We sell coding and construction kits to schools from our catalogue. Teachers ask for a mantis-shaped robot car that pupils build themselves, which drives on wheels while its two forelegs step.

1. We expect to sell 3,000 kits a year. This is a middle-priced product: cost matters, but it has to survive several classes.
2. It drives forward and back and steers on level, hard floors and tabletops, indoors. It reaches at least 0.3 m/s at nominal battery voltage.
3. The forelegs step whenever it drives. Each foot's step is at least 25 mm long and 10 mm high.
4. Built, it fits a shelf bay 230 mm long, 200 mm wide and 180 mm high with the legs in any position, and weighs no more than 700 g.
5. It follows our construction grid: M4 screws at 10 mm pitch. Pupils build it with small hand tools and do no soldering. The box will later also build a spider, so leave at least six free M4 holes on each side for that.
6. The school adds its own BBC micro:bit, which plugs in by its edge (51.6 mm wide, 1.6 mm thick, 40 contacts at 1.27 mm). Its buttons stay within reach. Pressing one may rock the robot, but must not leave it tipped over.
7. It notices obstacles ahead and has two programmable coloured lights.
8. With all that connected, one accessory port for our 6P6C plugs, two small motor outputs and four servo outputs stay free.
9. It runs from a rechargeable 7.4 V battery for at least an hour of driving. The battery is charged on a separate charger sold with the kit. One switch turns everything off.
10. A pupil will hold a foot or block a wheel. That must not bend the legs or burn out a motor.

---

**Legs that borrow the wheels' turning**

The legs must step whenever the car drives. A servo for each leg would do it, but adds two actuators and uses up servo outputs. Instead each wheel carries a crank pin that works the foreleg on its side. Two motors then drive, steer and step.

The feet could carry the nose, which would save two pieces. But the nose would nod between 2 degrees up and 7.6 down, and whenever both legs move together the feet would stay on the floor. So a glide inside each front arm holds the nose at 3.7 degrees up. A foot at its lowest then clears the floor by 32 + 100.5 sin 3.7° - 30.5 cos 3.7° - 5 = 3 mm, of which the pivots' play takes less than 1.5. The glides are round-ended strips 4 mm thick, moulded in POM, which slides well and wears slowly. Each is held by two M4 screws in holes that the side plate has anyway. A castor would need more parts.

For the leg I consider one rigid limb on the end of the coupler. It would step, but its knee would never fold, and the folding makes it a mantis. So I add a lower link, 70 mm between pivots like the coupler's front part, which keeps the shin parallel to the rocker. The crank is 12 mm, crank pin to rocker 80, the rocker 60, and the frame pivots stand 67.5 apart. The crank turns fully, since 12 + 80 is less than 67.5 + 60. Each foot runs round a loop about 30 mm long and 14 high. The angle between coupler and rocker falls to 44 degrees at worst; that is tight, but the working loads are small.

**Speed, torque and a held foot**

On 64 mm tyres, 0.3 m/s needs 90 rpm. I choose a 6 V gear motor of 1:34 that gives 130 rpm. On a 7.4 V battery I cap its pulses at 70 %, or 5.2 V on average. That leaves 112 rpm and 0.38 m/s before any load.

At 750 g, with the centre of mass some 23 mm ahead of the axle, the two glides carry about 7.4 x 23 / 78 = 2.2 N. Dragging them at a friction of 0.5 takes 2.2 N x 0.5 x 32 mm = 0.035 N m at the tyres. Lifting a free leg of some 50 g takes 0.5 N x 14 mm / π = 0.002 N m. Even if one motor did both, that is 0.037 N m against 0.08 rated. Shared, it is about 0.02 N m a motor. If 130 rpm is the unloaded speed, that costs 130 x 0.02 / 0.25 = 10 rpm and leaves 0.34 m/s.

A held foot is the hard case. The motor stalls at 0.25 N m, which is 21 N at the crank pin, or about 17 N at the foot in mid-stroke. That bends the shin most at its lower pivot: 17 N x 103 mm = 1.8 N m on 31 mm³, or 56 MPa. The knee stands about 132 mm above the tip, but the lower link acts on as little as 21 mm of lever, so it carries 17 N x 132 / 21 = 107 N, or 9 MPa along the strip. The rocker takes this at its middle, which puts 75 N across it and about 38 N at each end; I reckon with 45 N. To bend the coupler I take 21 N square to it at the crank pin, which asks for 24 N at the knee. Its weakest single strip then sees 24 N x 50 mm = 1.2 N m, or 39 MPa. All are far below the yield of 6061-T6, about 240 MPa. Near the crank's dead centres the force can rise further. For the motors, each bridge limits the current to 1.3 A, and a self-resetting fuse opens in a stall.

**Flat pieces on the grid**

The leg pieces, side plates and decks are all 2 mm 6061-T6. Laser cutting needs no tool, but with six long strips a kit the press makes 18,000 of those a year, so I stamp them. Stamping wants generous webs: a 4.1 mm hole in a 10 mm strip leaves 2.95 mm on each side, more than the sheet. The coupler is two ordinary 110 mm strips bolted with an overlap, which avoids a special long one.

The pivots are plain M4 screws in holes masked from the paint. At classroom loads, bushes would add cost for little. Each nut is run home and turned back by 150 degrees, which leaves 0.3 mm of end play.

Two side plates stand 110 mm apart. The motors lie end to end between them, and with their tags leave 110 - 2 x 42 = 26 mm for cables. Four tapped angle brackets, sawn from extrusion, carry two identical decks. A 10 mm slot between the decks passes leads with their plugs on.

The rocker hangs on an M4 x 30 screw, through a 20 mm nylon column into the side plate. In the stall case 45 N acts 21 mm out. Without the column's help that is 0.95 N m on the thread's core, about 310 MPa. This is the leg's most stressed place.

**A wheel that is also a crank**

The wheel centre is die-cast A380: it needs spokes, teeth for the tyre and a thread for the crank pin, and 6,000 a year pay for the die. A moulded plastic wheel would be cheaper, but would hold that thread poorly. All its walls have draft; the bore and crank thread are machined afterwards. The rubber tyre is stretched 2 % over 40 teeth and kept there by two lips.

A turned aluminium coupling joins wheel and shaft. Its bore is blind, so pushing it on until the shaft meets the floor puts the crank in the leg's plane. The 4 mm shaft carries the crank's load as an overhang: 21 N x 25 mm on 6.3 mm³ is 83 MPa.

**Electronics among metal strips**

An open board would be shorted by the first loose strip, so it sits in a moulded ABS case of 97 x 63 mm on the decks. It has four 6P6C ports, four motor outputs and four three-pin servo headers, whose plugs go in through a window in the lid. The card enters at the back, its buttons up.

Ultrasound depends less on an obstacle's colour than infrared does, and its two transducers make good mantis eyes. They sit in a moulded head. The lights are small moulded housings on the side plates.

The battery is two 18650 cells in series, 95 g; six rechargeable AA cells would weigh well over half as much again. It hangs under the front by a hook-and-loop pad, on a hard seat that keeps it off the case bolts. That weight also helps against a finger on the card's buttons, 52 mm behind the axle. I estimate that about 3 N lifts the glides. The side plates therefore end in skids, which reach the floor at just under 12 degrees nose up.

**Building and servicing it**

We deliver the boards soldered and closed in their shells. Pupils screw motors, brackets and glides to the side plates, join these with the decks, then add case, head and battery. Each side then gets its light, wheel and leg, and each wheel is turned once by hand before power. The battery unplugs for charging on the separate 8.4 V charger sold with the kit. A wheel comes off by two screws, once its leg is off the crank pin.

**Check against the brief**

- Volume: the processes suit 3,000 kits a year. Cost: not costed; the parts have to be priced before release. Life over several classes: not shown; wear of the pivots and tapped threads is to be tested over repeated builds.
- Speed: met, 0.34 m/s under load at 7.4 V by calculation. Steering is by the difference between the wheels' speeds; the glides then skid sideways, which is to be tested.
- Step: met, about 30 x 14 mm against the chassis. Measured from the floor, to which the chassis leans by 3.7 degrees, each foot rises 13 mm, from 3 to 16 mm up. Since the glides carry the nose, it does so whatever the other foot does.
- Size: met. It is at most about 201 mm long, and 180 wide over the crank screws. The height is 146 mm as it stands, and about 159 with a leg raised.
- Mass: missed. The first estimate was 600 g, but with the glides, which weigh 12 g with their screws, the pieces add up to roughly 720 g, leads not counted. Before release the side plates, decks and battery seat must therefore lose whatever the built robot weighs above 700 g; how much they can spare without growing too weak has to be worked out. The model doesn't have this change yet: these parts still have their full weight.
- Grid and tools: hand tools are enough. The strips, decks, brackets and spare holes keep the grid; the feet, motors, wheels, lights, glides and rocker pivots have spacings of their own, and the motors' screws and the couplings' set screws are M3. Whether these may leave the grid must be asked of the buyer, whose answer isn't in yet. Each side has nine spare holes, one partly covered by the light; the other eight meet the six asked. Most lie behind the tyre, so the wheel comes off to use them.
- Card: fits, 51.6 mm in a 51.8 mm socket. Its buttons stand 12 mm behind the case, within reach. Recovery from a push on a button: to be tested.
- Obstacle sensing and lights: provided; the sensing is to be tested.
- Free outputs: met. One port, two motor outputs and all four servo headers stay free.
- Running time: met by calculation. Two motors at rated torque draw 0.84 A and the rest about 0.2 A, so 2.2 Ah lasts some two hours.
- Switch: met; it cuts the battery from every rail.
- Held foot: in mid-stroke the strips hold on paper, at 56 MPa. Near the dead centres this isn't shown: the forces there, and the strength class that the rocker screw needs, have to be worked out; the rocker screw and the dead centres are then to be tested. Each motor's fuse holds 0.5 A; its trip time must still be compared with how fast a stalled motor heats.

The glides also cure two weak spots that a nose carried by the feet would have. The head's cable, which loops under the chassis, keeps about 7 mm to the floor, where a dipping nose would leave it 2. And the feet are painted metal, whose paint would wear if they slid. Now the glides wear instead; each comes off by its two screws.

design.py (build123d, millimetres) builds the pieces and their assembly, and ends with product, the parts list, where each made piece names the folder of its shop programs. Its other words: bodies: what moves as one, the first standing still; joins: how the copies of a body hold; joints: a tree, each at 0 in the pose drawn; holds_by: the pair that keeps a setting, or hand, or load; loops: pins that close a linkage; rolls: how it runs on the floor; cables: drawn only; order: each copy with the way it comes from, and how far; show: about six seconds of the product at work; along: threaded on before the wire is fixed; in_place: wound, tied or threaded where it sits; yearly: how many are made in a year; spec: the ratings, loads, sizes and flows of such a product; drives: what moves each axis. Part 1 of 2:

FILE: design.py
"""Two driven wheels, each of which cranks a six-bar foreleg."""

import math

from build123d import *


# The kit's grid. Places on the chassis are (y, z) from the axle; the robot faces -y.
# Screws in tapped sheet are tightened by hand to 0.8 N m, about 1 kN, which 2 mm of thread bears.
# Screws that turn with a wheel, or hold a motor or a rocker, have a nylon locking patch
PITCH = 10
SHEET = 2
M4, M4_CLEAR = 4, 4.3
M3, M3_CLEAR = 3, 3.4
SIDES = (1, -1)  # left, right

# Leg
STRIP_W, STRIP_HOLE = 10, 4.1  # the strips turn on the screws, so their holes and slots are close and masked from paint
LONG_HOLES = 11
SHORT_HOLES, SHORT_SLOTS = (0, 30, 60), ((10, 20), (40, 50))
SHIN_KNEE, SHIN_SET = 45, 10  # where the shin strip turns in its own plane, and by what angle
FOOT_KNEE, FOOT_KINK = 41, 27
FOOT_L, FOOT_HOLES, FOOT_SLOTS = 88, (30, 52), ((10, 20), (64, 76))  # both end holes are tapped
FOOT_SCREWS = (50, 60)  # along the shin strip
CRANK, CRANK_ANGLE = 12, 52
COUPLER, THIGH = 80, 70  # crank pin to rocker, and on to the knee
ROCKER, DROP = SHORT_HOLES[2], SHORT_HOLES[1]  # the lower link lies DROP under the coupler
SPLICES = (50, 100)  # from the knee
PLAY = 0.15  # on each side of a link: its locknut or column is run home, then turned back by 150 degrees
# With the legs drawn in, a foot passes its rocker by 10, and with the play of all six pivots taken up still by 7.5 or more.
# At its lowest a foot clears the floor by 3, since the glides carry the nose.

# Chassis
FRAME_X = 55  # inner faces of the side plates
ARM_R, NOSE_Y, NOSE_BORE, NOSE_RING = 13, -76.5, 8, 9
ROCKER_Y = NOSE_Y + NOSE_RING
GLIDE_L, GLIDE_T, GLIDE_R = 41, 4, 1  # length from the upper screw to the middle of the round end that slides
TAIL_Y, SKID_Z, SKID_R = 57, -24, 6
SIDE_OUTLINE = [(NOSE_Y - ARM_R, -ARM_R, ARM_R), (20, -ARM_R, 10), (TAIL_Y, SKID_Z, SKID_R), (TAIL_Y, 36, 5), (16, 36, 5), (-7, ARM_R, 2), (NOSE_Y - ARM_R, ARM_R, ARM_R)]  # rear end
SPARE_HOLES = [(20, -5), (30, -5), (20, 5), (30, 5), (40, 5), (20, 15), (30, 15), (20, 25), (30, 25)]  # for the spider's legs
BRACKET_Y = (-55, -25)  # 10 stays open between them and between the decks: the leads pass there with their plugs on
BRACKET_W, BRACKET_TOP, BRACKET_LEG, BRACKET_ARM = 20, 12, 22, 25
DECK_Y, DECK_L, DECK_W, DECK_R = (-60, -20), 80, 30, 3
DECK_SCREW_X = 35
DECK_TOP = BRACKET_TOP + SHEET
COLUMN_D, PIVOT_COLUMN, CRANK_COLUMN, SENSOR_COLUMN = 7.5, 20, 6, 4
# Headed M4 inserts are melted in from the far side, so that the screw draws the head against the plastic
INSERT_KNURL, INSERT_HOLE, INSERT_L, INSERT_HEAD = 6.3, 5.6, 4, (7.1, 0.8)
WASHER_D, WASHER_T, NUT_H = 8.5, 0.9, 3.2

# Layers of a leg, by their inner faces
PLATE_X = FRAME_X + SHEET
ROCKER_X = PLATE_X + PIVOT_COLUMN + PLAY
LINK_X = ROCKER_X + SHEET + PLAY
CRANK_LINK_X = LINK_X + SHEET
FOOT_X = LINK_X + PLAY
SHIN_X = FOOT_X + SHEET

# Drive. The motor's face is that of a 25GA gearbox
GEARBOX_D, GEARBOX_L, CAN_D, CAN_L = 25, 19, 24.4, 20
MOTOR_BOSS, MOTOR_HOLES, SHAFT_D, SHAFT_L, SHAFT_FLAT, SHAFT_CHAMFER = 7, 17, 4, 12, 1.5, 0.5
TAG_SPAN, TAG_L = 17, 3  # the brushes' solder tags
LEAD_D, LEAD_ANGLES = 1.3, {(-1, 1): 9, (-1, -1): 3, (1, 1): -3, (1, -1): -9}  # by side and pole, where each lead lies on the right gearbox
TIE_X, TIE_W, TIE_T, TIE_HEAD = 43, 2.5, 1, (5, 3.6, 4.7)  # the tie that holds them there
TYRE_D, TYRE_W, TYRE_SHOULDER, TYRE_STRETCH = 64, 14, 6, 0.6
WHEEL_R, WHEEL_W, WEB = 29, 8, 3
TEETH, TOOTH_GAP = 40, 2  # cast on the rim, where they key the tyre
RIM_R, RIM_DRAFT, CORE_DRAFT = 24.4, 4, 6
SPOKE_W, WHEEL_HUB_R, SPOKE_HOLE_R, WINDOW_R = 12, 12.5, (14.5, 21), 2
HUB_SCREW_R, HUB_HOLE_STEP, PILOT_D = 8, 60, 8  # the hub's holes start one step from the crank
CRANK_BOSS, SINK_D = 2, 9  # a boss on the web for the crank pin's thread, and the countersink of its head
FLANGE_D, FLANGE_T, HUB_D, HUB_L, PILOT_L, PILOT_PLAY, SET_SCREW_Z, LEAD_IN = 22.5, 5.5, 10, 12, 2, 0.06, -9, 0.3  # coupling
WHEEL_X = CRANK_LINK_X - PLAY - CRANK_COLUMN - CRANK_BOSS  # outer face of the web
BORE_FLOOR = FRAME_X + SHAFT_L - (WHEEL_X - WEB)  # pushed on until the shaft's end meets it, the coupling puts the crank in the leg's plane
AXLE_Z = TYRE_D / 2

# Shells meet in a step: a tongue on one half, a rebate in the other
TONGUE, TONGUE_H, TONGUE_PLAY, SEAM = 0.8, 1.3, 0.1, 0.2
DRAFT, SHUT_OFF = 1, 3
EDGE_R, INNER_R = 1, 0.6

# JST headers as (width, depth, height), and their plugs
XH2, XH4, XH_PITCH, XH_SEAT = (7.4, 7, 6.1), (12.4, 5.75, 7), 2.5, 5
PH3, PH_SEAT = (9.9, 7.6, 5.5), 4.5
HEADER_WALL, PLUG_OUT = 0.8, 2.5
PLUG_GRIP = 0.04  # by which a socket's springs give way

# Controller case; its origin is the middle of the board's top face
BOARD_W, BOARD_L, BOARD_T, BOARD_R = 58, 92, 1.6, 1.5
CASE_Y, CASE_Z = -8, 23
CASE_W, CASE_L, CASE_R, WALL = 63, 97, 4, 1.8
LID_H, BASE_H, BASE_DRAFT, CASE_FOOT = 16.5, 8, 4, 1
HUMP_H, HUMP_BASE, HUMP_TOP, HUMP_R = 9.5, (58, 52), (30, 32), 1.2
GILL_X, GILL_FIRST, GILL_PITCH, GILL_W, GILLS = 17, -24, 11.7, 7.7, 3
BOLTS = [(x * 25, -42) for x in SIDES]
BOLT_SEAT, BOLT_WELL, POST_R = 4, 7.5, 5.2
CASE_SCREWS = [(x * 8, 29) for x in SIDES]
CASE_SCREW_SEAT, CASE_SCREW_HOLE, CASE_SCREW_PILOT, CASE_SCREW_WELL = -3.6, 3.2, 2.4, 6  # for 2.9 tapping screws
LID_BOSS_D, BASE_BOSS_D, BASE_WELL, CASE_FOOT_D = 5.4, 8.6, 6.6, 10
CASE_INSERTS = [(x * 15, DECK_Y[1] - CASE_Y) for x in SIDES]  # in two feet on the rear deck
BOARD_RESTS, REST_SIZE = (-11.5, 14.5), (3, 1.2)  # ribs under the board's long edges
PORT_FIRST, PORT_PITCH = -19, 15.3  # the sockets stand apart by the width of their pegs
PORT_Y = [PORT_FIRST + k * PORT_PITCH for k in range(4)]
PORT_X, PORT_W, PORT_L, PORT_H, PORT_AXIS = 30.5, 12.2, 13, 14, 7  # Wayconn MJEA-660X1
PORT_PEGS, PORT_PEG_D, PORT_PEG_L = [(-6, y * 6) for y in SIDES], 2.3, 3  # from the socket's mouth
PORTS_USED = (0, 2, 3)  # by the right light, the left light and the sensor
RJ_W, RJ_H, RJ_L, RJ_IN = 9.65, 6.6, 15, 10  # 6P6C modular plug
# The sockets and the switch on the right side and at the back
INLET_X, INLET_Y = -30, -31  # the mouth of a 5.5 x 2.5 barrel socket
DC_SOCKET_PIN = 2.45  # centre pin
DC_SOCKET_MOUTH = 6.4  # opening for the plug
DC_SOCKET_WIDE = 9  # body width
DC_SOCKET_HIGH = 11  # height of the front block
DC_SOCKET_BLOCK = 3.5  # length of the front block
DC_SOCKET_LEN = 14.5  # body length
DC_SOCKET_FRONT = 13.7  # from the origin to the front face
DC_SOCKET_AXIS = 6.5  # the plug's axis above the board
DC_SOCKET_DEEP = 9.5  # depth that the plug enters
DC_SOCKET_SLEEVE = 6  # from the origin forward to the sleeve's terminal
DC_SOCKET_SIDE = [4.7, 3]  # the switch's terminal: sideways, forward
DC_SOCKET_TAB = [2.4, 0.4, 3.5]  # terminals: width, thickness, length below the board
INLET_LEGS = [(DC_SOCKET_FRONT, 0, 90), (DC_SOCKET_FRONT - DC_SOCKET_SLEEVE, 0, 90), (DC_SOCKET_FRONT - DC_SOCKET_SIDE[1], -DC_SOCKET_SIDE[0], 0)]  # from its mouth, and the way each lies
SWITCH_X, SWITCH_Y, SWITCH_TRAVEL, SWITCH_LUGS = -26.4, -18, 2, 8.2
OUTPUT_X, OUTPUT_Y = -30, (-6.5, 2.1, 10.7, 19.3)  # JST XH, two ways
SERVO_X, SERVO_Y = (-25.5, -21.8, -18.1, -14.4), 30.2
SERVO_PITCH, SERVO_PIN, SERVO_BASE_H, SERVO_PIN_H = 2.54, 0.64, 2.5, 8.5  # three-pin headers
CARD_W, CARD_L, CARD_T, CARD_IN, CARD_Z = 51.6, 42, 1.6, 6, 3.8  # BBC micro:bit, which the buyer adds, and its edge connector
EDGE_W, EDGE_L, EDGE_H, EDGE_Y = 56, 8, 7.5, 45.5
EDGE_PEGS, EDGE_PEG_D = [(x * 26, -4) for x in SIDES], 1.8
# Openings in the lid's rim: the way they face, their middle, their width at the top and their height
NOTCHES = [(0, sum(PORT_Y) / 4, 3 * PORT_PITCH + PORT_W + 1, PORT_H + 0.4), (180, -INLET_Y, 9.6, 12), (180, -SWITCH_Y, 8, 5), (180, -sum(OUTPUT_Y) / 4, 34, 7.5), (90, 0, CARD_W + 1.4, 7)]
SERVO_WINDOW = (15, 8.4)

# Ultrasonic sensor; its origin lies between the eyes, in the seam, with z forward
SENSOR_Y, SENSOR_Z = -83, 23
LOBE_X, LOBE_R, BRIDGE_TOP, BRIDGE_BLEND, CHIN_W, CHIN = 14.5, 15.2, 13.5, 3, 19, 16.4
FACE_H, BACK_H = 6.5, 4.5
FACE_T, SHELL_WALL, SHELL_TONGUE = 1.5, 2.2, 1.1
EYE_X, EYE_BASE_R, EYE_TOP_R, EYE_H, EYE_BORE = 13.5, 11.5, 10.4, 7, 16.6
BROW_W, BROW_FROM, BROW_TO, BROW_H, BROW_R = 15, 3, 10.5, 2, 3.5
FACE_R, EYE_R = 1.2, 1.5
CAN_SIZE = (16, 13)  # 40 kHz transducer
SENSOR_BOARD, SENSOR_BOARD_T = (49, 22), 1
SENSOR_SCREWS = [(0, 8), (0, -8)]
SENSOR_SCREW_SEAT, SENSOR_SCREW_HOLE, SENSOR_SCREW_PILOT, SENSOR_SCREW_WELL = -1.3, 2.5, 1.75, 4.6  # for 2.2 tapping screws
FRONT_BOSS_D, BACK_BOSS_D = 4.4, 7
SENSOR_FOOT_W, SENSOR_FOOT_T, SENSOR_FOOT_L = 20, INSERT_L, 18
SENSOR_FOOT_TOP = BRACKET_TOP - SENSOR_COLUMN - SENSOR_Z
SENSOR_BOLT_Y = DECK_Y[0] - PITCH

# Light module; its origin is the middle of its upper end, on the side plate
LIGHT_AT, LIGHT_LEAN = (29, 51), 32
LIGHT_W, LIGHT_L, LIGHT_R, LIGHT_T, LIGHT_WALL, LIGHT_SKIN = 24, 54, 2, 5.5, 1.7, 1.2
LIGHT_SEAM, LIGHT_BOARD_T = 2.3, 1
HOOD_Y, HOOD_T = -35, 13  # the thick end, over the socket
LAMP_Y, CAP_D, CAP_TOP, CAP_R, CAP_SKIRT = -10, 13, 11, 2, 15.4
LIGHT_SCREWS = [(x * 7.5, -29) for x in SIDES]
LIGHT_BOSS_D = 7
PH3_Y = 2.8 - LIGHT_L  # the socket's mouth

# Battery: two 18650 cells side by side in a sleeve
CELL_D, PACK_L, PACK_Y = 18.5, 68, -47
SLEEVE_LAP, SLEEVE_T = 3.5, 0.3  # the sleeve is shrunk so far round each end
# A hard seat under the decks stands 1 proud of the case bolts' ends, so that the pack can't be pressed onto them
SEAT_T, SEAT_STEM, SEAT_WINGS, SEAT_L, SEAT_NOTCH, SEAT_R = 6, 39, 58, 32, 18.5, 2
PAD_SIZE, PAD_T = (38, 30), 1.5  # hook-and-loop pad
PACK_Z = BRACKET_TOP - SEAT_T - PAD_T - CELL_D / 2


def polar(length, degrees):
    return Vector(length, 0).rotate(Axis.Z, degrees)


def heading(a, b):
    return math.degrees(math.atan2(b.Y - a.Y, b.X - a.X))


def station(s, knee=0, kink=0):
    """The point s along a strip's middle line, which turns by kink at knee."""
    return Vector(s, 0) if s <= knee else Vector(knee, 0) + polar(s - knee, kink)


O, Q = Vector(0, 0), Vector(ROCKER_Y, 0)  # the axle and the rocker's pivot


def leg(crank_angle):
    """Crank pin A, the rocker's pivots B and E, knee C, the shin's pivot D, the foot's two screws and its tip."""
    a = polar(CRANK, crank_angle)
    span = (a - Q).length
    rocker = heading(Q, a) + math.degrees(math.acos((ROCKER**2 + span**2 - COUPLER**2) / (2 * ROCKER * span)))
    b, e = Q + polar(ROCKER, rocker), Q + polar(ROCKER - DROP, rocker)
    c, d = b + polar(THIGH, heading(a, b)), e + polar(THIGH, heading(a, b))
    screws = [c + station(s, SHIN_KNEE, SHIN_SET).rotate(Axis.Z, rocker + 180) for s in FOOT_SCREWS]
    return a, b, e, c, d, screws, screws[0] + station(FOOT_L, FOOT_KNEE, FOOT_KINK).rotate(Axis.Z, rocker + 180 + SHIN_SET)


def nose_up(tip):
    """The chassis' angle as it stands on its tyres and on a strip's round end, whose middle is tip."""
    return math.degrees(math.asin(-tip.Y / tip.length) - math.asin((AXLE_Z - STRIP_W / 2) / tip.length))


A, B, E, C, D, FOOT_AT, _ = leg(CRANK_ANGLE)
ROCKER_ANGLE, LINK_ANGLE, SHIN_ANGLE = heading(Q, B), heading(B, A), heading(C, D)
SPLICE_AT = [C + polar(s, LINK_ANGLE) for s in SPLICES]
NOSE_UP = nose_up(Vector(NOSE_Y, NOSE_RING - GLIDE_L))
HUB_SCREWS = [polar(y * HUB_SCREW_R, HUB_HOLE_STEP) for y in SIDES]
LIGHT_HOLES = [Vector(LIGHT_AT) + Vector(p).rotate(Axis.Z, LIGHT_LEAN) for p in LIGHT_SCREWS]
BRACKET_HOLES = [(y * PITCH / 2, z * PITCH / 2) for y in SIDES for z in SIDES]
BRACKET_SCREWS = [(y - PITCH / 2, z * PITCH / 2) for y in BRACKET_Y for z in SIDES]
MOTOR_SCREWS = [(y * MOTOR_HOLES / 2, 0) for y in SIDES]


def strip_corners(length, knee=None, kink=0):
    """Corners (x, y, radius) of a round-ended strip whose end holes lie length apart."""
    r = STRIP_W / 2
    end, across = station(length + r, knee or 0, kink), polar(r, kink + 90)
    near, far = [(-r, r, r), (-r, -r, r)], [(p.X, p.Y, r) for p in (end - across, end + across)]
    if not knee:
        return near + far
    mitre = r * math.tan(math.radians(kink / 2))
    return near + [(knee + mitre, -r, r)] + far + [(knee - mitre, r, r)]


def flat(corners, holes, slots=(), knee=0, kink=0):
    """A stamping as its corners, its holes (x, y, diameter) and its slots (from, to)."""
    at = lambda s: tuple(station(s, knee, kink))[:2]
    return {"corners": corners, "holes": [(*at(s), d) for s, d in holes], "slots": [(at(a), at(b)) for a, b in slots]}


LONG_STRIP = flat(strip_corners((LONG_HOLES - 1) * PITCH), [(k * PITCH, STRIP_HOLE) for k in range(LONG_HOLES)])
ROCKER_STRIP = flat(strip_corners(ROCKER), [(s, STRIP_HOLE) for s in SHORT_HOLES], SHORT_SLOTS)
SHIN_STRIP = flat(strip_corners(ROCKER, SHIN_KNEE, SHIN_SET), [(s, STRIP_HOLE) for s in SHORT_HOLES], SHORT_SLOTS, SHIN_KNEE, SHIN_SET)
FOOT_BAR = flat(strip_corners(FOOT_L, FOOT_KNEE, FOOT_KINK), [(0, M4), *[(s, STRIP_HOLE) for s in FOOT_HOLES], (FOOT_L, M4)], FOOT_SLOTS, FOOT_KNEE, FOOT_KINK)
DECK_PLATE = {
    "corners": [(x * DECK_L / 2, y * DECK_W / 2, DECK_R) for x, y in ((-1, -1), (1, -1), (1, 1), (-1, 1))],
    "holes": [(x, y, M4_CLEAR) for x in range(-DECK_SCREW_X, DECK_SCREW_X + 1, PITCH) for y in (-PITCH, 0, PITCH)],
    "slots": [],
}
SIDE_PLATE = {
    "corners": SIDE_OUTLINE,
    "holes": [
        (NOSE_Y, 0, NOSE_BORE),
        *[(NOSE_Y + y * NOSE_RING, z * NOSE_RING, M4) for y, z in ((1, 0), (0, 1), (-1, 0), (0, -1))],
        *[(at + y, z, M4_CLEAR) for at in BRACKET_Y for y, z in BRACKET_HOLES],
        (0, 0, MOTOR_BOSS + 0.3),
        *[(y, z, M3_CLEAR) for y, z in MOTOR_SCREWS],
        *[(y, z, M4_CLEAR) for y, z in SPARE_HOLES],
        *[(p.X, p.Y, M4_CLEAR) for p in LIGHT_HOLES],
    ],
    "slots": [],
}


def rounded_outline(corners):
    """A polygon with a radius of its own at each corner."""
    arcs = []
    for k, (x, y, r) in enumerate(corners):
        p = Vector(x, y)
        u, v = [(Vector(corners[i % len(corners)][:2]) - p).normalized() for i in (k - 1, k + 1)]
        half = math.radians(u.get_angle(v)) / 2
        arcs.append((p + u * (r / math.tan(half)), p + (u + v).normalized() * (r / math.sin(half) - r), p + v * (r / math.tan(half))))
    with BuildSketch() as sketch:
        with BuildLine():
            for arc, following in zip(arcs, arcs[1:] + arcs[:1]):
                ThreePointArc(*arc)
                if (following[0] - arc[2]).length > 1e-6:
                    Line(arc[2], following[0])
        make_face()
    return sketch.sketch


def stamping(sizes):
    """A flat piece of the kit; its M4 holes are tapped."""
    with BuildPart() as piece:
        extrude(rounded_outline(sizes["corners"]), SHEET, dir=(0, 0, 1))
        with BuildSketch():
            for x, y, d in sizes["holes"]:
                with Locations((x, y)):
                    Circle(d / 2)
            for a, b in sizes["slots"]:
                SlotCenterPoint((Vector(a) + Vector(b)) / 2, b, STRIP_HOLE)
        extrude(amount=SHEET, mode=Mode.SUBTRACT)
    return piece.part


def make_long_strip():
    return stamping(LONG_STRIP)


def make_rocker_strip():
    return stamping(ROCKER_STRIP)


def make_shin_strip():
    return stamping(SHIN_STRIP)


def make_foot_bar():
    return stamping(FOOT_BAR)


def make_deck_plate():
    return stamping(DECK_PLATE)


def make_side_plate():
    return stamping(SIDE_PLATE)


BRACKET_FOOT = BRACKET_TOP - BRACKET_LEG
BRACKET_SECTION = [(0, BRACKET_FOOT), (SHEET, BRACKET_FOOT), (SHEET, BRACKET_TOP - SHEET), (BRACKET_ARM, BRACKET_TOP - SHEET), (BRACKET_ARM, BRACKET_TOP), (0, BRACKET_TOP)]
BRACKET_ARM_HOLES = [(FRAME_X - DECK_SCREW_X - k * PITCH, y * PITCH / 2) for k in (0, 1) for y in SIDES]


def make_angle_bracket():
    """The leg lies on x = 0, against the side plate; all eight holes are tapped M4."""
    with BuildPart() as bracket:
        with BuildSketch(Plane.XZ):
            Polygon(*BRACKET_SECTION, align=None)
        extrude(amount=BRACKET_W / 2, both=True)
        with BuildSketch(Plane.YZ):
            with Locations(*BRACKET_HOLES):
                Circle(M4 / 2)
        extrude(amount=SHEET, mode=Mode.SUBTRACT)
        with Locations(*[(x, y, BRACKET_TOP) for x, y in BRACKET_ARM_HOLES]):
            Hole(M4 / 2, SHEET)
    return bracket.part


def wheel_openings():
    """The four windows between the spokes and the plain holes, at the web's outer face."""
    with BuildSketch() as sketch:
        Circle(RIM_R - 1.2)
        Circle(WHEEL_HUB_R, mode=Mode.SUBTRACT)
        for angle in (0, 90):
            Rectangle(2 * RIM_R, SPOKE_W, rotation=angle, mode=Mode.SUBTRACT)
        fillet(sketch.vertices(), WINDOW_R)
        in_hub = [polar(HUB_SCREW_R, angle) for angle in range(HUB_HOLE_STEP, 360, HUB_HOLE_STEP)]
        in_spokes = [polar(r, angle) for r in SPOKE_HOLE_R for angle in range(0, 360, 90) if angle or r > CRANK + SINK_D / 2]
        with Locations(*in_hub, *in_spokes):
            Circle(M4_CLEAR / 2)
    return sketch.sketch


def wheel_recess():
    with BuildPart() as recess:
        with BuildSketch(Plane.XY.offset(-WEB)):
            Circle(RIM_R)
        extrude(amount=WEB - WHEEL_W, taper=-RIM_DRAFT)
        fillet(recess.edges().group_by(Axis.Z)[-1], 0.8)
    return recess.part


def wheel_casting():
    """The web's outer face lies on z = 0. Rim, teeth and boss taper outward, windows and holes open inward."""
    with BuildPart() as wheel:
        extrude(discs([(0, 0)], 2 * WHEEL_R, -WHEEL_W), WHEEL_W, taper=RIM_DRAFT / 2)
        with Locations((0, 0, -WHEEL_W)), PolarLocations(WHEEL_R, TEETH, 180 / TEETH):
            Cone(TOOTH_GAP / 2, TOOTH_GAP / 2 + WHEEL_W * math.tan(math.radians(RIM_DRAFT)), WHEEL_W, align=(Align.CENTER, Align.CENTER, Align.MIN), mode=Mode.SUBTRACT)
        add(wheel_recess(), mode=Mode.SUBTRACT)
        extrude(discs([(CRANK, 0)], COLUMN_D, CRANK_BOSS), -CRANK_BOSS, taper=-CORE_DRAFT)
        fillet([e for e in edges_at(wheel, 0).filter_by(GeomType.CIRCLE) if e.is_closed], INNER_R)
        extrude(wheel_openings(), -WEB, taper=-CORE_DRAFT, mode=Mode.SUBTRACT)
    return wheel.part


def make_wheel_centre():
    """The crank pin's head lies flush in the web, where the coupling's flange shuts it in."""
    with BuildPart() as wheel:
        add(wheel_casting())
        Hole(PILOT_D / 2)
        with Locations(Location((CRANK, 0, -WEB), (180, 0, 0))):
            CounterSinkHole(M4 / 2, SINK_D / 2, counter_sink_angle=90)
    return wheel.part


def make_tyre():
    """A slick tyre whose two lips close round the wheel centre's teeth."""
    lip_r = TYRE_D / 2 - TYRE_SHOULDER
    with BuildPart() as tyre:
        with BuildSketch(Plane.XZ) as section:
            with Locations((lip_r - 0.2, 0)):
                Rectangle(TYRE_SHOULDER + 0.2, TYRE_W, align=(Align.MIN, Align.CENTER))
            fillet(section.vertices().group_by(Axis.X)[-1], TYRE_SHOULDER)
            Rectangle(2 * (WHEEL_R - TYRE_STRETCH), WHEEL_W, mode=Mode.SUBTRACT)
        revolve(axis=Axis.Z)
    return tyre.part


def make_coupling():
    """The flange bears on the web at z = 0. The set screw comes from +x, and its key passes between side plate and tyre."""
    with BuildPart() as hub:
        for d, length in ((FLANGE_D, -FLANGE_T), (HUB_D, -HUB_L), (PILOT_D - PILOT_PLAY, PILOT_L)):
            with BuildSketch():
                Circle(d / 2)
            extrude(amount=length)
        extrude(discs([(0, 0)], SHAFT_D, BORE_FLOOR), -HUB_L, mode=Mode.SUBTRACT)
        rings = hub.edges().filter_by(GeomType.CIRCLE)
        chamfer([e for e in rings if e.radius > HUB_D or e.arc_center.Z in (-HUB_L, PILOT_L)], LEAD_IN)
        with Locations(*HUB_SCREWS):
            Hole(M4 / 2)
        with BuildSketch(Plane.YZ):
            with Locations((0, SET_SCREW_Z)):
                Circle(M3 / 2)
        extrude(amount=HUB_D / 2, mode=Mode.SUBTRACT)
    return hub.part


def rounded(w, l, r, z=0, at=(0, 0)):
    with BuildSketch(Plane.XY.offset(z)) as sketch:
        with Locations(at):
            RectangleRounded(w, l, r)
    return sketch.sketch


def discs(points, d, z=0):
    with BuildSketch(Plane.XY.offset(z)) as sketch:
        with Locations(*points):
            Circle(d / 2)
    return sketch.sketch


def edges_at(part, z):
    return part.edges().filter_by_position(Axis.Z, z - 0.01, z + 0.01)


def band(outline, outer, inner, z):
    """The strip between two insets of an outline."""
    with BuildSketch(Plane.XY.offset(z)) as sketch:
        add(outline(outer))
        add(outline(inner), mode=Mode.SUBTRACT)
    return sketch.sketch


def case_outline(inset=0, z=0):
    return rounded(CASE_W - 2 * inset, CASE_L - 2 * inset, CASE_R - inset, z)


def case_room_outline(z=0):
    """The inside of the case, less a post in each front corner for the bolts."""
    with BuildSketch(Plane.XY.offset(z)) as sketch:
        add(case_outline(WALL))
        with Locations(*[(x + math.copysign(POST_R, x), y - POST_R) for x, y in BOLTS]):
            RectangleRounded(4 * POST_R, 4 * POST_R, POST_R, mode=Mode.SUBTRACT)
    return sketch.sketch


def notches(low, high=None):
    """Blocks through the case's wall at each opening, from low up to its top or to high."""
    with BuildPart() as blocks:
        for angle, middle, width, height in NOTCHES:
            wall = (CASE_L if angle == 90 else CASE_W) / 2
            with BuildSketch(Plane.XY.rotated((0, 0, angle)).offset(low)):
                with Locations((wall - WALL / 2, middle)):
                    Rectangle(WALL + 3, width + 2 * height * math.tan(math.radians(SHUT_OFF)))
            extrude(amount=(high or height) - low, taper=SHUT_OFF)
    return blocks.part


def gill_outlines(first, width, inner, z):
    """Slots in both flanks of the hump, parallel to its front hips."""
    outer, slant = HUMP_BASE[0] / 2, (HUMP_BASE[1] - HUMP_TOP[1]) / (HUMP_BASE[0] - HUMP_TOP[0])
    with BuildSketch(Plane.XY.offset(z)) as sketch:
        for y in first:
            Polygon(*[(x, y + w + slant * (outer - x)) for x, w in ((inner, 0), (outer + 1, 0), (outer + 1, width), (inner, width))], align=None)
        mirror(about=Plane.YZ)
    return sketch.sketch


def hump(inset=0):
    """The lid's raised middle, or with an inset the room under it."""
    with BuildPart() as frustum:
        for size, z in ((HUMP_BASE, LID_H), (HUMP_TOP, LID_H + HUMP_H)):
            with BuildSketch(Plane.XY.offset(z - inset)):
                Rectangle(size[0] - 0.7 * inset, size[1] - 0.8 * inset)
        loft(ruled=True)
    return frustum.part


def lid_room():
    with BuildPart() as room:
        add(hump(WALL))
        gills = gill_outlines([GILL_FIRST - 5], (GILLS - 1) * GILL_PITCH + GILL_W + 7.2, GILL_X - WALL, LID_H - WALL)
        extrude(gills, HUMP_H, dir=(0, 0, 1), taper=-DRAFT, mode=Mode.SUBTRACT)
        with BuildPart() as skirt:
            extrude(case_room_outline(), LID_H - WALL, taper=DRAFT)
            fillet(edges_at(skirt, LID_H - WALL), INNER_R)
    return room.part


def servo_window(z):
    return rounded(*SERVO_WINDOW, 1, z, (sum(SERVO_X) / 4, SERVO_Y + 0.3))


def make_case_lid():
    with BuildPart() as lid:
        extrude(case_outline(), LID_H, taper=DRAFT)
        fillet(lid.edges().group_by(Axis.Z)[-1], EDGE_R)
        add(hump())
        fillet(lid.edges().filter_by_position(Axis.Z, LID_H + 1, LID_H + HUMP_H), HUMP_R)
        gills = gill_outlines([GILL_FIRST + k * GILL_PITCH for k in range(GILLS)], GILL_W, GILL_X, LID_H)
        extrude(gills, HUMP_H, dir=(0, 0, 1), taper=-2 * DRAFT, mode=Mode.SUBTRACT)
        add(lid_room(), mode=Mode.SUBTRACT)
        extrude(discs(CASE_SCREWS, LID_BOSS_D), LID_H - WALL, taper=-DRAFT)
        extrude(discs(CASE_SCREWS, CASE_SCREW_PILOT), LID_H - WALL, taper=0.6 * DRAFT, mode=Mode.SUBTRACT)
        extrude(discs(BOLTS, BOLT_WELL, BOLT_SEAT), LID_H, taper=-DRAFT, mode=Mode.SUBTRACT)
        extrude(discs(BOLTS, M4_CLEAR, BOLT_SEAT), -BOLT_SEAT, taper=-DRAFT, mode=Mode.SUBTRACT)
        extrude(band(case_outline, WALL - TONGUE - TONGUE_PLAY, WALL + TONGUE_PLAY, 0), TONGUE_H + SEAM, mode=Mode.SUBTRACT)
        add(notches(0), mode=Mode.SUBTRACT)
        extrude(servo_window(LID_H - WALL), WALL, mode=Mode.SUBTRACT)
    return lid.part


def make_case_base():
    floor = WALL - BASE_H
    with BuildPart() as base:
        extrude(case_outline(0, -SEAM), SEAM - BASE_H, taper=BASE_DRAFT)
        fillet(base.edges().group_by(Axis.Z)[0], EDGE_R)
        extrude(case_outline(WALL, -SEAM), SEAM - BOARD_T, mode=Mode.SUBTRACT)
        extrude(case_room_outline(-BOARD_T), floor + BOARD_T, taper=BASE_DRAFT, mode=Mode.SUBTRACT)
        fillet(edges_at(base, floor), INNER_R)
        extrude(band(case_outline, WALL - TONGUE, WALL, -SEAM), TONGUE_H + SEAM)
        add(notches(-SEAM, TONGUE_H + 1), mode=Mode.SUBTRACT)
        extrude(discs(CASE_SCREWS, BASE_BOSS_D, -BOARD_T), floor + BOARD_T, taper=-2 * DRAFT)
        with BuildSketch(Plane.XY.offset(-BOARD_T)):
            with Locations(*[(x * BOARD_W / 2, y) for x in SIDES for y in BOARD_RESTS]):
                Rectangle(*REST_SIZE)
        extrude(amount=floor + BOARD_T, taper=-DRAFT)
        extrude(discs(BOLTS, CASE_FOOT_D, -BASE_H), -CASE_FOOT)
        for d, mode in ((CASE_FOOT_D, Mode.ADD), (INSERT_HOLE, Mode.SUBTRACT)):
            extrude(discs(CASE_INSERTS, d, -BASE_H - CASE_FOOT), INSERT_L, mode=mode)
        for points, well, hole in ((BOLTS, BASE_WELL, M4_CLEAR), (CASE_SCREWS, CASE_SCREW_WELL, CASE_SCREW_HOLE)):
            extrude(discs(points, well, CASE_SCREW_SEAT), -BASE_H, taper=-DRAFT, mode=Mode.SUBTRACT)
            extrude(discs(points, hole), -BASE_H, mode=Mode.SUBTRACT)
    return base.part


def make_expansion_board():
    with BuildPart() as board:
        extrude(rounded(BOARD_W, BOARD_L, BOARD_R), BOARD_T)
        port_pegs = [(PORT_X + x, at + y) for at in PORT_Y for x, y in PORT_PEGS]
        for points, d in ((BOLTS, M4_CLEAR), (CASE_SCREWS, CASE_SCREW_HOLE), (port_pegs, PORT_PEG_D), ([(x, EDGE_Y + y) for x, y in EDGE_PEGS], EDGE_PEG_D)):
            extrude(discs(points, d), BOARD_T, mode=Mode.SUBTRACT)
        with BuildSketch():
            for x, y, angle in INLET_LEGS:
                with Locations((INLET_X + x, INLET_Y + y)):
                    SlotOverall(3, 1, rotation=angle)
            with Locations(*[(SWITCH_X, SWITCH_Y + y * SWITCH_LUGS / 2) for y in SIDES]):
                Circle(0.75)
        extrude(amount=BOARD_T, mode=Mode.SUBTRACT)
    return board.part


def goggle_outline(inset=0, z=0):
    """Two lobes, the bridge between them and the chin."""
    with BuildSketch(Plane.XY.offset(z)) as sketch:
        with Locations(*[(x * LOBE_X, 0) for x in SIDES]):
            Circle(LOBE_R - inset)
        with Locations((0, (BRIDGE_TOP - LOBE_R) / 2)):
            Rectangle(2 * LOBE_X, BRIDGE_TOP + LOBE_R - 2 * inset)
        Rectangle(CHIN_W - 2 * inset, CHIN - inset, align=(Align.CENTER, Align.MAX))
        fillet([v for v in sketch.vertices() if v.Y > 0 and abs(v.X) < LOBE_X], BRIDGE_BLEND + inset)
    return sketch.sketch


EYES = [(x * EYE_X, 0) for x in SIDES]
SENSOR_BOARD_TOP = SENSOR_BOARD_T - SEAM
SENSOR_INSERTS = [(x * PITCH / 2, SENSOR_FOOT_TOP, SENSOR_Y - SENSOR_BOLT_Y) for x in SIDES]


def make_sensor_front():
    with BuildPart() as front:
        extrude(goggle_outline(), FACE_H, taper=DRAFT)
        fillet([e for e in front.edges().group_by(Axis.Z)[-1] if e.center().Y > -LOBE_R + 1], FACE_R)
        with Locations(*[(x, y, FACE_H) for x, y in EYES]):
            Cone(EYE_BASE_R, EYE_TOP_R, EYE_H, align=(Align.CENTER, Align.CENTER, Align.MIN))
        fillet(front.edges().group_by(Axis.Z)[-1], EYE_R)
        with BuildSketch(Plane.XY.offset(FACE_H)) as brow:
            with Locations((0, (BROW_FROM + BROW_TO) / 2)):
                Rectangle(BROW_W, BROW_TO - BROW_FROM)
            fillet(brow.vertices().group_by(Axis.Y)[-1], BROW_R)
        extrude(amount=BROW_H, taper=5 * DRAFT)
        extrude(goggle_outline(SHELL_WALL), FACE_H - FACE_T, taper=DRAFT, mode=Mode.SUBTRACT)
        fillet(edges_at(front, FACE_H - FACE_T), INNER_R)
        extrude(goggle_outline(SHELL_WALL - SHELL_TONGUE - TONGUE_PLAY), TONGUE_H + SEAM, mode=Mode.SUBTRACT)
        extrude(discs(EYES, EYE_BORE, FACE_H + EYE_H), -EYE_H - FACE_T, taper=-DRAFT, mode=Mode.SUBTRACT)
        extrude(discs(SENSOR_SCREWS, FRONT_BOSS_D, SENSOR_BOARD_TOP), FACE_H - FACE_T - SENSOR_BOARD_TOP, taper=-DRAFT)
        extrude(discs(SENSOR_SCREWS, SENSOR_SCREW_PILOT), FACE_H - FACE_T / 2, mode=Mode.SUBTRACT)
    return front.part


def sensor_window(z):
    return rounded(XH4[0] + 1, XH4[1] + 1, 0.5, z)


def make_sensor_back(drilled=True):
    """Its foot reaches back under the deck, and takes two brass inserts."""
    with BuildPart() as back:
        extrude(goggle_outline(0, -SEAM), SEAM - BACK_H, taper=DRAFT)
        fillet([e for e in back.edges().group_by(Axis.Z)[0] if e.center().Y > -LOBE_R + 1], EDGE_R)
        foot = rounded(SENSOR_FOOT_W, SENSOR_FOOT_T + 0.22, 0.6, -SEAM, (0, SENSOR_FOOT_TOP - SENSOR_FOOT_T / 2))
        extrude(foot, SEAM - SENSOR_FOOT_L, taper=DRAFT / 2)
        extrude(goggle_outline(SHELL_WALL - SHELL_TONGUE, -SEAM), TONGUE_H + SEAM)
        extrude(goggle_outline(SHELL_WALL, TONGUE_H), FACE_T - BACK_H - TONGUE_H, taper=DRAFT, mode=Mode.SUBTRACT)
        fillet(edges_at(back, FACE_T - BACK_H), INNER_R)
        with BuildSketch(Plane.XY.offset(-SEAM)):
            add(discs(SENSOR_SCREWS, BACK_BOSS_D))
            with Locations(SENSOR_SCREWS[0]):
                Rectangle(BACK_BOSS_D, 4, align=(Align.CENTER, Align.MIN))  # ties the upper boss to the bridge
        extrude(amount=SEAM + FACE_T - BACK_H, taper=-DRAFT)
        extrude(discs(SENSOR_SCREWS, SENSOR_SCREW_WELL, SENSOR_SCREW_SEAT), -BACK_H, taper=-DRAFT, mode=Mode.SUBTRACT)
        extrude(discs(SENSOR_SCREWS, SENSOR_SCREW_HOLE), -BACK_H, mode=Mode.SUBTRACT)
        extrude(sensor_window(-BACK_H), FACE_T, mode=Mode.SUBTRACT)
        if drilled:
            with Locations(*[Location(p, (-90, 0, 0)) for p in SENSOR_INSERTS]):
                Hole(INSERT_HOLE / 2, SENSOR_FOOT_T + 1)
    return back.part


def make_sensor_board():
    """The transducers stand on its underside, the chip and the socket on its top."""
    with BuildPart() as board:
        with BuildSketch():
            SlotOverall(*SENSOR_BOARD)
        extrude(amount=SENSOR_BOARD_T)
        extrude(discs(SENSOR_SCREWS, SENSOR_SCREW_HOLE), SENSOR_BOARD_T, mode=Mode.SUBTRACT)
    return board.part


def light_outline(inset=0, z=0, top=0):
    return rounded(LIGHT_W - 2 * inset, LIGHT_L + top - 2 * inset, max(LIGHT_R - inset, 0.4), z, (0, (top - LIGHT_L) / 2))


def light_notch():
    """The way for the plug, through the lower end."""
    with BuildPart() as block:
        extrude(rounded(PH3[0], LIGHT_WALL + 2, 0.5, LIGHT_SEAM, (0, LIGHT_WALL / 2 - LIGHT_L)), PH3[2], taper=SHUT_OFF)
    return block.part


def make_light_base():
    with BuildPart() as base:
        extrude(light_outline(0, LIGHT_SEAM), -LIGHT_SEAM, taper=DRAFT)
        fillet(base.edges().group_by(Axis.Z)[0], 0.8)
        extrude(light_outline(LIGHT_WALL, LIGHT_SKIN), LIGHT_SEAM, mode=Mode.SUBTRACT)
        extrude(band(light_outline, LIGHT_WALL - TONGUE, LIGHT_WALL, LIGHT_SEAM), TONGUE)
        add(light_notch(), mode=Mode.SUBTRACT)
        extrude(discs(LIGHT_SCREWS, LIGHT_BOSS_D, LIGHT_SKIN), LIGHT_SEAM - LIGHT_SKIN)
        extrude(discs(LIGHT_SCREWS, M4_CLEAR), LIGHT_SEAM, mode=Mode.SUBTRACT)
    return base.part


def light_cover_room():
    with BuildPart() as room:
        for top, height in ((0, LIGHT_T), (HOOD_Y, HOOD_T)):
            extrude(light_outline(LIGHT_WALL, LIGHT_SEAM, top), height - LIGHT_SKIN - LIGHT_SEAM, taper=DRAFT)
    return room.part


def make_light_cover():
    with BuildPart() as cover:
        extrude(light_outline(0, LIGHT_SEAM), LIGHT_T - LIGHT_SEAM, taper=DRAFT)
        fillet([e for e in cover.edges().group_by(Axis.Z)[-1] if e.center().Y > -LIGHT_L + LIGHT_R], 0.8)
        extrude(light_outline(0, LIGHT_SEAM, HOOD_Y), HOOD_T - LIGHT_SEAM, taper=DRAFT)
        fillet(cover.edges().group_by(Axis.Z)[-1], EDGE_R)
        add(light_cover_room(), mode=Mode.SUBTRACT)
        extrude(discs(LIGHT_SCREWS, LIGHT_BOSS_D + 0.8, LIGHT_SEAM), LIGHT_T - LIGHT_SKIN - LIGHT_SEAM)
        extrude(band(light_outline, LIGHT_WALL - TONGUE - TONGUE_PLAY, LIGHT_WALL + TONGUE_PLAY, LIGHT_SEAM), TONGUE + TONGUE_PLAY, mode=Mode.SUBTRACT)
        extrude(discs(LIGHT_SCREWS, M4_CLEAR), LIGHT_T, mode=Mode.SUBTRACT)
        extrude(discs([(0, LAMP_Y)], CAP_D + 0.4), LIGHT_T, mode=Mode.SUBTRACT)
        add(light_notch(), mode=Mode.SUBTRACT)
    return cover.part


def make_light_cap():
    """Its skirt stands on the board, under the cover."""
    height, skirt = CAP_TOP - LIGHT_SKIN - LIGHT_BOARD_T, LIGHT_T - 2 * LIGHT_SKIN - LIGHT_BOARD_T - 0.2
    with BuildPart() as cap:
        extrude(discs([(0, 0)], CAP_D), height, taper=DRAFT)
        fillet(cap.edges().group_by(Axis.Z)[-1], CAP_R)
        extrude(discs([(0, 0)], CAP_SKIRT), skirt)
        extrude(discs([(0, 0)], CAP_D - 2 * LIGHT_SKIN), height - LIGHT_SKIN, taper=DRAFT, mode=Mode.SUBTRACT)
        fillet(edges_at(cap, height - LIGHT_SKIN), CAP_R - LIGHT_SKIN)
    return cap.part


def make_light_board():
    with BuildPart() as board:
        with BuildSketch():
            add(light_outline(LIGHT_WALL + 0.3))
            with Locations(*[(x + math.copysign(2, x), y) for x, y in LIGHT_SCREWS]):
                SlotCenterToCenter(4, LIGHT_BOSS_D + 1.2, mode=Mode.SUBTRACT)
        extrude(amount=LIGHT_BOARD_T)
    return board.part


SEAT_CORNERS = [(SEAT_STEM / 2, -SEAT_L / 2), (SEAT_STEM / 2, SEAT_NOTCH - SEAT_L / 2), (SEAT_WINGS / 2, SEAT_NOTCH - SEAT_L / 2), (SEAT_WINGS / 2, SEAT_L / 2)]
SEAT_OUTLINE = [(side * x, y, SEAT_R) for side in SIDES for x, y in SEAT_CORNERS[::side]]


def make_battery_seat():
    """Its stem lies between the case nuts, and its wings behind them keep the pack from rocking."""
    with BuildPart() as seat:
        extrude(rounded_outline(SEAT_OUTLINE), SEAT_T, dir=(0, 0, 1))
    return seat.part


def make_glide():
    """It hangs from two holes of the nose ring; its edges are rounded for the floor."""
    with BuildPart() as glide:
        extrude(rounded_outline(strip_corners(GLIDE_L)), GLIDE_T, dir=(0, 0, 1))
        fillet(glide.edges().group_by(Axis.Z)[0] + glide.edges().group_by(Axis.Z)[-1], GLIDE_R)
        extrude(discs([(0, 0), (2 * NOSE_RING, 0)], M4_CLEAR), GLIDE_T, mode=Mode.SUBTRACT)
    return glide.part


# Bought parts

UP, DOWN = (Align.CENTER, Align.CENTER, Align.MIN), (Align.CENTER, Align.CENTER, Align.MAX)
BEHIND = (Align.MAX, Align.CENTER, Align.MIN)  # a socket: its mouth at x = 0, standing on z = 0


def make_socket_screw(length):
    """ISO 4762 M4."""
    with BuildPart() as screw:
        Cylinder(3.5, 4, align=UP)
        Cylinder(M4 / 2, length, align=DOWN)
        chamfer(screw.edges().group_by(Axis.Z)[0] + screw.edges().group_by(Axis.Z)[-1], 0.4)
        with BuildSketch(Plane.XY.offset(4)):
            RegularPolygon(1.5, 6, major_radius=False)
        extrude(amount=-2.2, mode=Mode.SUBTRACT)
    return screw.part


def make_countersunk_screw(length):
    """ISO 10642 M4."""
    with BuildPart() as screw:
        Cone(M4 / 2, 4.48, 2.48, align=DOWN)
        Cylinder(M4 / 2, length, align=DOWN)
        chamfer(screw.edges().group_by(Axis.Z)[0], 0.4)
        with BuildSketch():
            RegularPolygon(1.25, 6, major_radius=False)
        extrude(amount=-1.5, mode=Mode.SUBTRACT)
    return screw.part


def make_button_screw(length):
    """ISO 7380 M4."""
    with BuildPart() as screw:
        with BuildSketch(Plane.XZ):
            with BuildLine():
                Polyline((1.8, 2.2), (0, 2.2), (0, 0), (3.8, 0), (3.8, 0.4))
                RadiusArc((3.8, 0.4), (1.8, 2.2), -4)
            make_face()
        revolve(axis=Axis.Z)
        Cylinder(M4 / 2, length, align=DOWN)
        with BuildSketch(Plane.XY.offset(2.2)):
            RegularPolygon(1.25, 6, major_radius=False)
        extrude(amount=-1.3, mode=Mode.SUBTRACT)
    return screw.part


def make_pan_screw(d, length, head_d, head_h, point=0):
    """A cross-recessed pan head: ISO 7045, or with a point a tapping screw."""
    with BuildPart() as screw:
        Cylinder(head_d / 2, head_h, align=UP)
        fillet(screw.edges().group_by(Axis.Z)[-1], head_h / 2)
        Cylinder(d / 2, length - point, align=DOWN)
        if point:
            with Locations((0, 0, -length)):
                Cone(d / 10, d / 2, point, align=UP)
        with Locations((0, 0, head_h)):
            for angle in (0, 90):
                Box(head_d / 2, d / 4, head_h / 2, rotation=(0, 0, angle), align=DOWN, mode=Mode.SUBTRACT)
    return screw.part


def make_set_screw():
    """ISO 4026 M3 x 4."""
    with BuildPart() as screw:
        Cylinder(M3 / 2, 4, align=DOWN)
        chamfer(screw.edges().group_by(Axis.Z)[0], 0.35)
        with BuildSketch():
            RegularPolygon(0.75, 6, major_radius=False)
        extrude(amount=-1.5, mode=Mode.SUBTRACT)
    return screw.part


def make_nut(locking):
    """ISO 4032 M4, or with its collar ISO 10511."""
    with BuildPart() as nut:
        Cylinder(4.05, NUT_H, align=UP)
        chamfer(nut.edges().filter_by(GeomType.CIRCLE), 0.5)
        with BuildSketch():
            RegularPolygon(3.5, 6, major_radius=False)
        extrude(amount=NUT_H, mode=Mode.INTERSECT)
        if locking:
            Cylinder(3.3, 5, align=UP)
            fillet(nut.edges().group_by(Axis.Z)[-1], 0.6)
        Hole(M4 / 2)
    return nut.part


def make_washer_nut():
    """A Keps nut M4 on its captive toothed washer, which is pressed flat."""
    with BuildPart() as nut:
        Cylinder(WASHER_D / 2, WASHER_T, align=UP)
        with Locations((0, 0, WASHER_T)):
            add(make_nut(False))
        Hole(M4 / 2)
    return nut.part


def make_column(bore, length):
    with BuildPart() as column:
        Cylinder(COLUMN_D / 2, length, align=UP)
        Hole(bore / 2)
    return column.part


def make_insert():
    """Its head stands on z = 0. The knurl melts 0.35 deep into the hole's wall; it is drawn at the hole's size"""
    with BuildPart() as insert:
        Cylinder(INSERT_HEAD[0] / 2, INSERT_HEAD[1], align=UP)
        Cylinder(INSERT_HOLE / 2, INSERT_L, align=DOWN)
        Hole(M4 / 2)
    return insert.part


def make_gear_motor():
    """The gearbox's face lies on z = 0."""
    with BuildPart() as motor:
        for d, length in ((GEARBOX_D, GEARBOX_L), (CAN_D, GEARBOX_L + CAN_L)):
            Cylinder(d / 2, length, align=DOWN)
        chamfer(motor.edges().group_by(Axis.Z)[0], 0.8)
        Cylinder(3.2, GEARBOX_L + CAN_L + 1.5, align=DOWN)  # the rotor's rear bush
        Cylinder(MOTOR_BOSS / 2, 2.5, align=UP)
        with Locations(*[(0, y * TAG_SPAN / 2, -GEARBOX_L - CAN_L) for y in SIDES]):
            Box(2, 0.5, TAG_L, align=DOWN)
        Hole(SHAFT_D / 2 + 0.02, 8)
        with Locations(*MOTOR_SCREWS):
            Hole(M3 / 2, 4.5)
    return motor.part


def make_motor_shaft():
    with BuildPart() as shaft:
        with Locations((0, 0, SHAFT_L)):
            Cylinder(SHAFT_D / 2 - 0.01, SHAFT_L + 7.9, align=DOWN)
        chamfer(shaft.edges().group_by(Axis.Z)[-1], SHAFT_CHAMFER)
        with Locations((SHAFT_FLAT, 0, SHAFT_L)):
            Box(1, SHAFT_D, 8, align=(Align.MIN, Align.CENTER, Align.MAX), mode=Mode.SUBTRACT)
    return shaft.part


def lead_lane(side, pole):
    return polar((GEARBOX_D + LEAD_D) / 2 + 0.05, LEAD_ANGLES[side, pole])


def make_cable_tie():
    """Drawn tight round a gearbox and the four leads on it, its tail cut off."""
    reach = GEARBOX_D / 2 + LEAD_D + 0.1
    spread = max(LEAD_ANGLES.values()) + 3
    tangent = spread + math.degrees(math.acos(GEARBOX_D / 2 / reach))
    with BuildPart() as tie:
        with BuildSketch():
            with BuildLine() as inside:
                round_gearbox = CenterArc((0, 0), GEARBOX_D / 2, tangent, 360 - 2 * tangent)
                over_leads = CenterArc((0, 0), reach, -spread, 2 * spread)
                Line(over_leads @ 1, round_gearbox @ 0)
                Line(round_gearbox @ 1, over_leads @ 0)
            bundle = make_face()
            offset(amount=TIE_T)
            add(bundle, mode=Mode.SUBTRACT)
        extrude(amount=TIE_W / 2, both=True)
        with Locations((0, GEARBOX_D / 2)):
            Box(*TIE_HEAD, align=(Align.CENTER, Align.MIN, Align.CENTER))
    return tie.part


def make_battery():
    with BuildPart() as pack:
        with BuildSketch(Plane.YZ):
            SlotOverall(2 * CELL_D, CELL_D)
        extrude(amount=PACK_L / 2, both=True)
        fillet(pack.edges().group_by(Axis.X)[0] + pack.edges().group_by(Axis.X)[-1], 2.5)
        with BuildSketch(*[Plane.YZ.offset(x * PACK_L / 2) for x in SIDES]):
            SlotOverall(2 * (CELL_D - SLEEVE_LAP), CELL_D - 2 * SLEEVE_LAP)
        extrude(amount=SLEEVE_T, both=True, mode=Mode.SUBTRACT)
    return pack.part


def make_battery_pad():
    with BuildPart() as pad:
        extrude(rounded(*PAD_SIZE, 2), PAD_T)
    return pad.part


def make_transducer():
    d, h = CAN_SIZE
    with BuildPart() as can:
        Cylinder(d / 2, h, align=UP)
        with Locations((0, 0, h)):
            Hole(d / 2 - 1.5, 6)
    return can.part


def make_transducer_mesh():
    """The black wire screen in the can's mouth, on its liner."""
    d, h = CAN_SIZE
    with BuildPart() as mesh:
        with Locations((0, 0, h - 6)):
            Cylinder(d / 2 - 1.5, 5.8, align=UP)
        with Locations((0, 0, h)):
            Hole(d / 2 - 1.8, 1.5)
        with BuildSketch(Plane.XY.offset(h - 1.5)):  # the weave as a grid of holes
            with Locations(*[(1.2 * i, 1.2 * k) for i in range(-4, 5) for k in range(-4, 5) if math.hypot(i, k) < 4.4]):
                Circle(0.4)
        extrude(amount=-0.3, mode=Mode.SUBTRACT)
    return mesh.part


def make_port_socket():
    """6P6C jack; the plug's latch catches behind the lip over its mouth."""
    with BuildPart() as jack:
        Box(PORT_L, PORT_W, PORT_H, align=BEHIND)
        extrude(discs(PORT_PEGS, PORT_PEG_D - 0.1), PORT_PEG_L, both=True)
        with Locations((0, 0, PORT_AXIS - RJ_H / 2 - 0.05)):
            Box(RJ_IN, RJ_W + 0.1, RJ_H + 0.1, align=BEHIND, mode=Mode.SUBTRACT)
            Box(RJ_IN, 4, RJ_H + 1.5, align=BEHIND, mode=Mode.SUBTRACT)
        with Locations((-1.5, 0, PORT_AXIS)):
            Box(RJ_IN - 1.5, 4, RJ_H / 2 + 2.4, align=BEHIND, mode=Mode.SUBTRACT)
    return jack.part


def make_port_plug():
    top = PORT_AXIS + RJ_H / 2
    with BuildPart() as plug:
        with Locations((RJ_L - RJ_IN, 0, top - RJ_H)):
            Box(RJ_L, RJ_W, RJ_H, align=BEHIND)
        with BuildSketch(Plane.XZ):
            latch = [(0.5, 0), (1.8, 0), (2.5, 0.6), (RJ_L - 1, 0.6), (RJ_L - 1, 1.3), (RJ_IN - 1.6, 1.3), (RJ_IN - 1.6, 1.95), (1.5, 1.1)]
            Polygon(*[(x - RJ_IN, top + z) for x, z in latch], align=None)
        extrude(amount=1.6, both=True)
    return plug.part

def make_wire_socket(width, depth, height, seat):
    """A JST header with its mouth at x = 0; the slot in its roof keys the plug."""
    with BuildPart() as socket:
        Box(depth, width, height, align=BEHIND)
        with Locations((0, 0, HEADER_WALL)):
            Box(seat, width - 2 * HEADER_WALL, height - 2 * HEADER_WALL, align=BEHIND, mode=Mode.SUBTRACT)
            Box(seat, 1.4, height, align=BEHIND, mode=Mode.SUBTRACT)
    return socket.part


def make_wire_plug(width, height, seat):
    with BuildPart() as plug:
        with Locations((PLUG_OUT, 0, HEADER_WALL)):
            Box(seat + PLUG_OUT, width - 2 * HEADER_WALL + PLUG_GRIP, height - 2 * HEADER_WALL, align=BEHIND)
            Box(seat + PLUG_OUT, 1.2, height - HEADER_WALL - 0.1, align=BEHIND)
    return plug.part


def make_servo_header():
    """Three pins in a row, for a servo's plug from above."""
    with BuildPart() as header:
        Box(SERVO_PITCH, 3 * SERVO_PITCH, SERVO_BASE_H, align=UP)
        with Locations(*[(0, k * SERVO_PITCH, 0) for k in (-1, 0, 1)]):
            Box(SERVO_PIN, SERVO_PIN, SERVO_PIN_H, align=UP)
    return header.part


def make_dc_socket_body():
    back = DC_SOCKET_LEN - DC_SOCKET_FRONT
    with BuildPart() as body:
        with Locations((0, DC_SOCKET_BLOCK / 2 - DC_SOCKET_FRONT, DC_SOCKET_HIGH / 2)):
            Box(DC_SOCKET_WIDE, DC_SOCKET_BLOCK, DC_SOCKET_HIGH)
        with Locations((0, back, DC_SOCKET_AXIS / 2)):
            Box(DC_SOCKET_WIDE, DC_SOCKET_LEN - 1, DC_SOCKET_AXIS, align=(Align.CENTER, Align.MAX, Align.CENTER))
        with Locations(Location((0, back, DC_SOCKET_AXIS), (90, 0, 0))):
            Cylinder(0.9 * (DC_SOCKET_HIGH - DC_SOCKET_AXIS), DC_SOCKET_LEN - 1, align=(Align.CENTER, Align.CENTER, Align.MIN))  # round back
        with Locations(Location((0, -DC_SOCKET_FRONT, DC_SOCKET_AXIS), (90, 0, 0))):
            Cylinder(DC_SOCKET_MOUTH / 2, DC_SOCKET_DEEP, align=(Align.CENTER, Align.CENTER, Align.MAX), mode=Mode.SUBTRACT)
        side, ahead = DC_SOCKET_SIDE
        with Locations((side, -ahead, 0)):
            Box(2 * DC_SOCKET_TAB[1], DC_SOCKET_TAB[0], 2 * DC_SOCKET_TAB[2], mode=Mode.SUBTRACT)  # room for the switch's terminal
    return body.part


def make_dc_socket_metal():
    wide, thick, long = DC_SOCKET_TAB
    side, ahead = DC_SOCKET_SIDE
    with BuildPart() as metal:
        with Locations(Location((0, DC_SOCKET_DEEP - DC_SOCKET_FRONT, DC_SOCKET_AXIS), (90, 0, 0))):
            Cylinder(DC_SOCKET_PIN / 2, DC_SOCKET_DEEP - 1, align=(Align.CENTER, Align.CENTER, Align.MIN))
            fillet(metal.edges().group_by(Axis.Y)[0], 0.3 * DC_SOCKET_PIN)
        with Locations((0, 0, -long / 2), (0, -DC_SOCKET_SLEEVE, -long / 2)):
            Box(wide, thick, long)
        with Locations((side, -ahead, 0)):
            Box(thick, wide, 2 * long)
    return metal.part


INLET_ELBOW = (12, 11)  # the plug's lead leaves so far out from the socket, and so far down


def make_inlet_plug():
    out, down = INLET_ELBOW
    with BuildPart() as plug:
        for d, length, mode in ((9, out + 3.5, Mode.ADD), (5.5, -DC_SOCKET_DEEP, Mode.ADD), (DC_SOCKET_PIN - PLUG_GRIP, -DC_SOCKET_DEEP, Mode.SUBTRACT)):
            with BuildSketch(Plane.YZ):
                Circle(d / 2)
            extrude(amount=length, mode=mode)
        with Locations((out, 0, 0)):
            Cone(2.2, 3.2, down, align=DOWN)
    return plug.part


def make_switch_body():
    """Right-angle slide switch; its lever points to +x."""
    with BuildPart() as body:
        Box(4.4, 8.6, 4.4, align=UP)
        with Locations((2.2, 0, 1.1)):
            Box(1, 2 + SWITCH_TRAVEL, 2.2, align=BEHIND, mode=Mode.SUBTRACT)
    return body.part


def make_switch_lever():
    """At off."""
    with BuildPart() as lever:
        with Locations((8.2, SWITCH_TRAVEL / 2, 1.2)):
            Box(6.95, 2, 2, align=BEHIND)
    return lever.part


def make_edge_socket():
    with BuildPart() as socket:
        Box(EDGE_L, EDGE_W, EDGE_H, align=BEHIND)
        with Locations((0, 0, CARD_Z - CARD_T / 2)):
            Box(CARD_IN, CARD_W + 0.2, CARD_T - PLUG_GRIP, align=BEHIND, mode=Mode.SUBTRACT)
    return socket.part


def make_card():
    """BBC micro:bit, in the socket's coordinates: buttons and lamps above, sockets below."""
    top, far = CARD_Z + CARD_T / 2, CARD_L - CARD_IN
    with BuildPart() as card:
        extrude(rounded(CARD_L, CARD_W, 3, top - CARD_T, (far - CARD_L / 2, 0)), CARD_T)
        with Locations(*[(far - 21, y * 20, top) for y in SIDES]):
            Box(6, 6, 2.8, align=UP)
            Cylinder(1.7, 4.3, align=UP)
        with Locations((far - 20, 0, top)), GridLocations(4, 4, 5, 5):
            Box(1.6, 0.8, 0.6, align=UP)
        with Locations((far - 3, 0, top - CARD_T)):
            Box(5.6, 7.5, 2.6, align=DOWN)
        with Locations((far - 4, 18, top - CARD_T)):
            Box(7.5, 8, 5.5, align=DOWN)
    return card.part


# Places

CHASSIS = Pos(0, 0, AXLE_Z) * Rot(-NOSE_UP, 0, 0)


def facing(side, x, at, angle=0, way=1):
    """On that side, x out from the middle and at (y, z) from the axle; z points outward (way -1: inward), x by angle from rearward."""
    return CHASSIS * Location(Plane((side * x, Vector(at).X, Vector(at).Y), (0, *tuple(polar(1, angle))[:2]), (side * way, 0, 0)))


def point(side, x, at):
    return facing(side, x, at).position


def layer(side, x, at, angle=0):
    """A flat piece with its inner face x out from the middle; one shape serves both sides."""
    return facing(side, x + SHEET * (side < 0), at, angle, side)


def light(side):
    return facing(side, PLATE_X, LIGHT_AT, LIGHT_LEAN + 180 * (side < 0))


CASE = CHASSIS * Pos(0, CASE_Y, CASE_Z)
SENSOR = CHASSIS * Pos(0, SENSOR_Y, SENSOR_Z) * Rot(90, 0, 0)
PORTS = [CASE * Pos(PORT_X, y, 0) for y in PORT_Y]
OUTPUTS = [CASE * Pos(OUTPUT_X, y, 0) * Rot(0, 0, 180) for y in OUTPUT_Y]
INLET = CASE * Pos(INLET_X + DC_SOCKET_FRONT, INLET_Y, 0) * Rot(0, 0, -90)
INLET_PLUG = CASE * Pos(INLET_X, INLET_Y, DC_SOCKET_AXIS) * Rot(0, 0, 180)
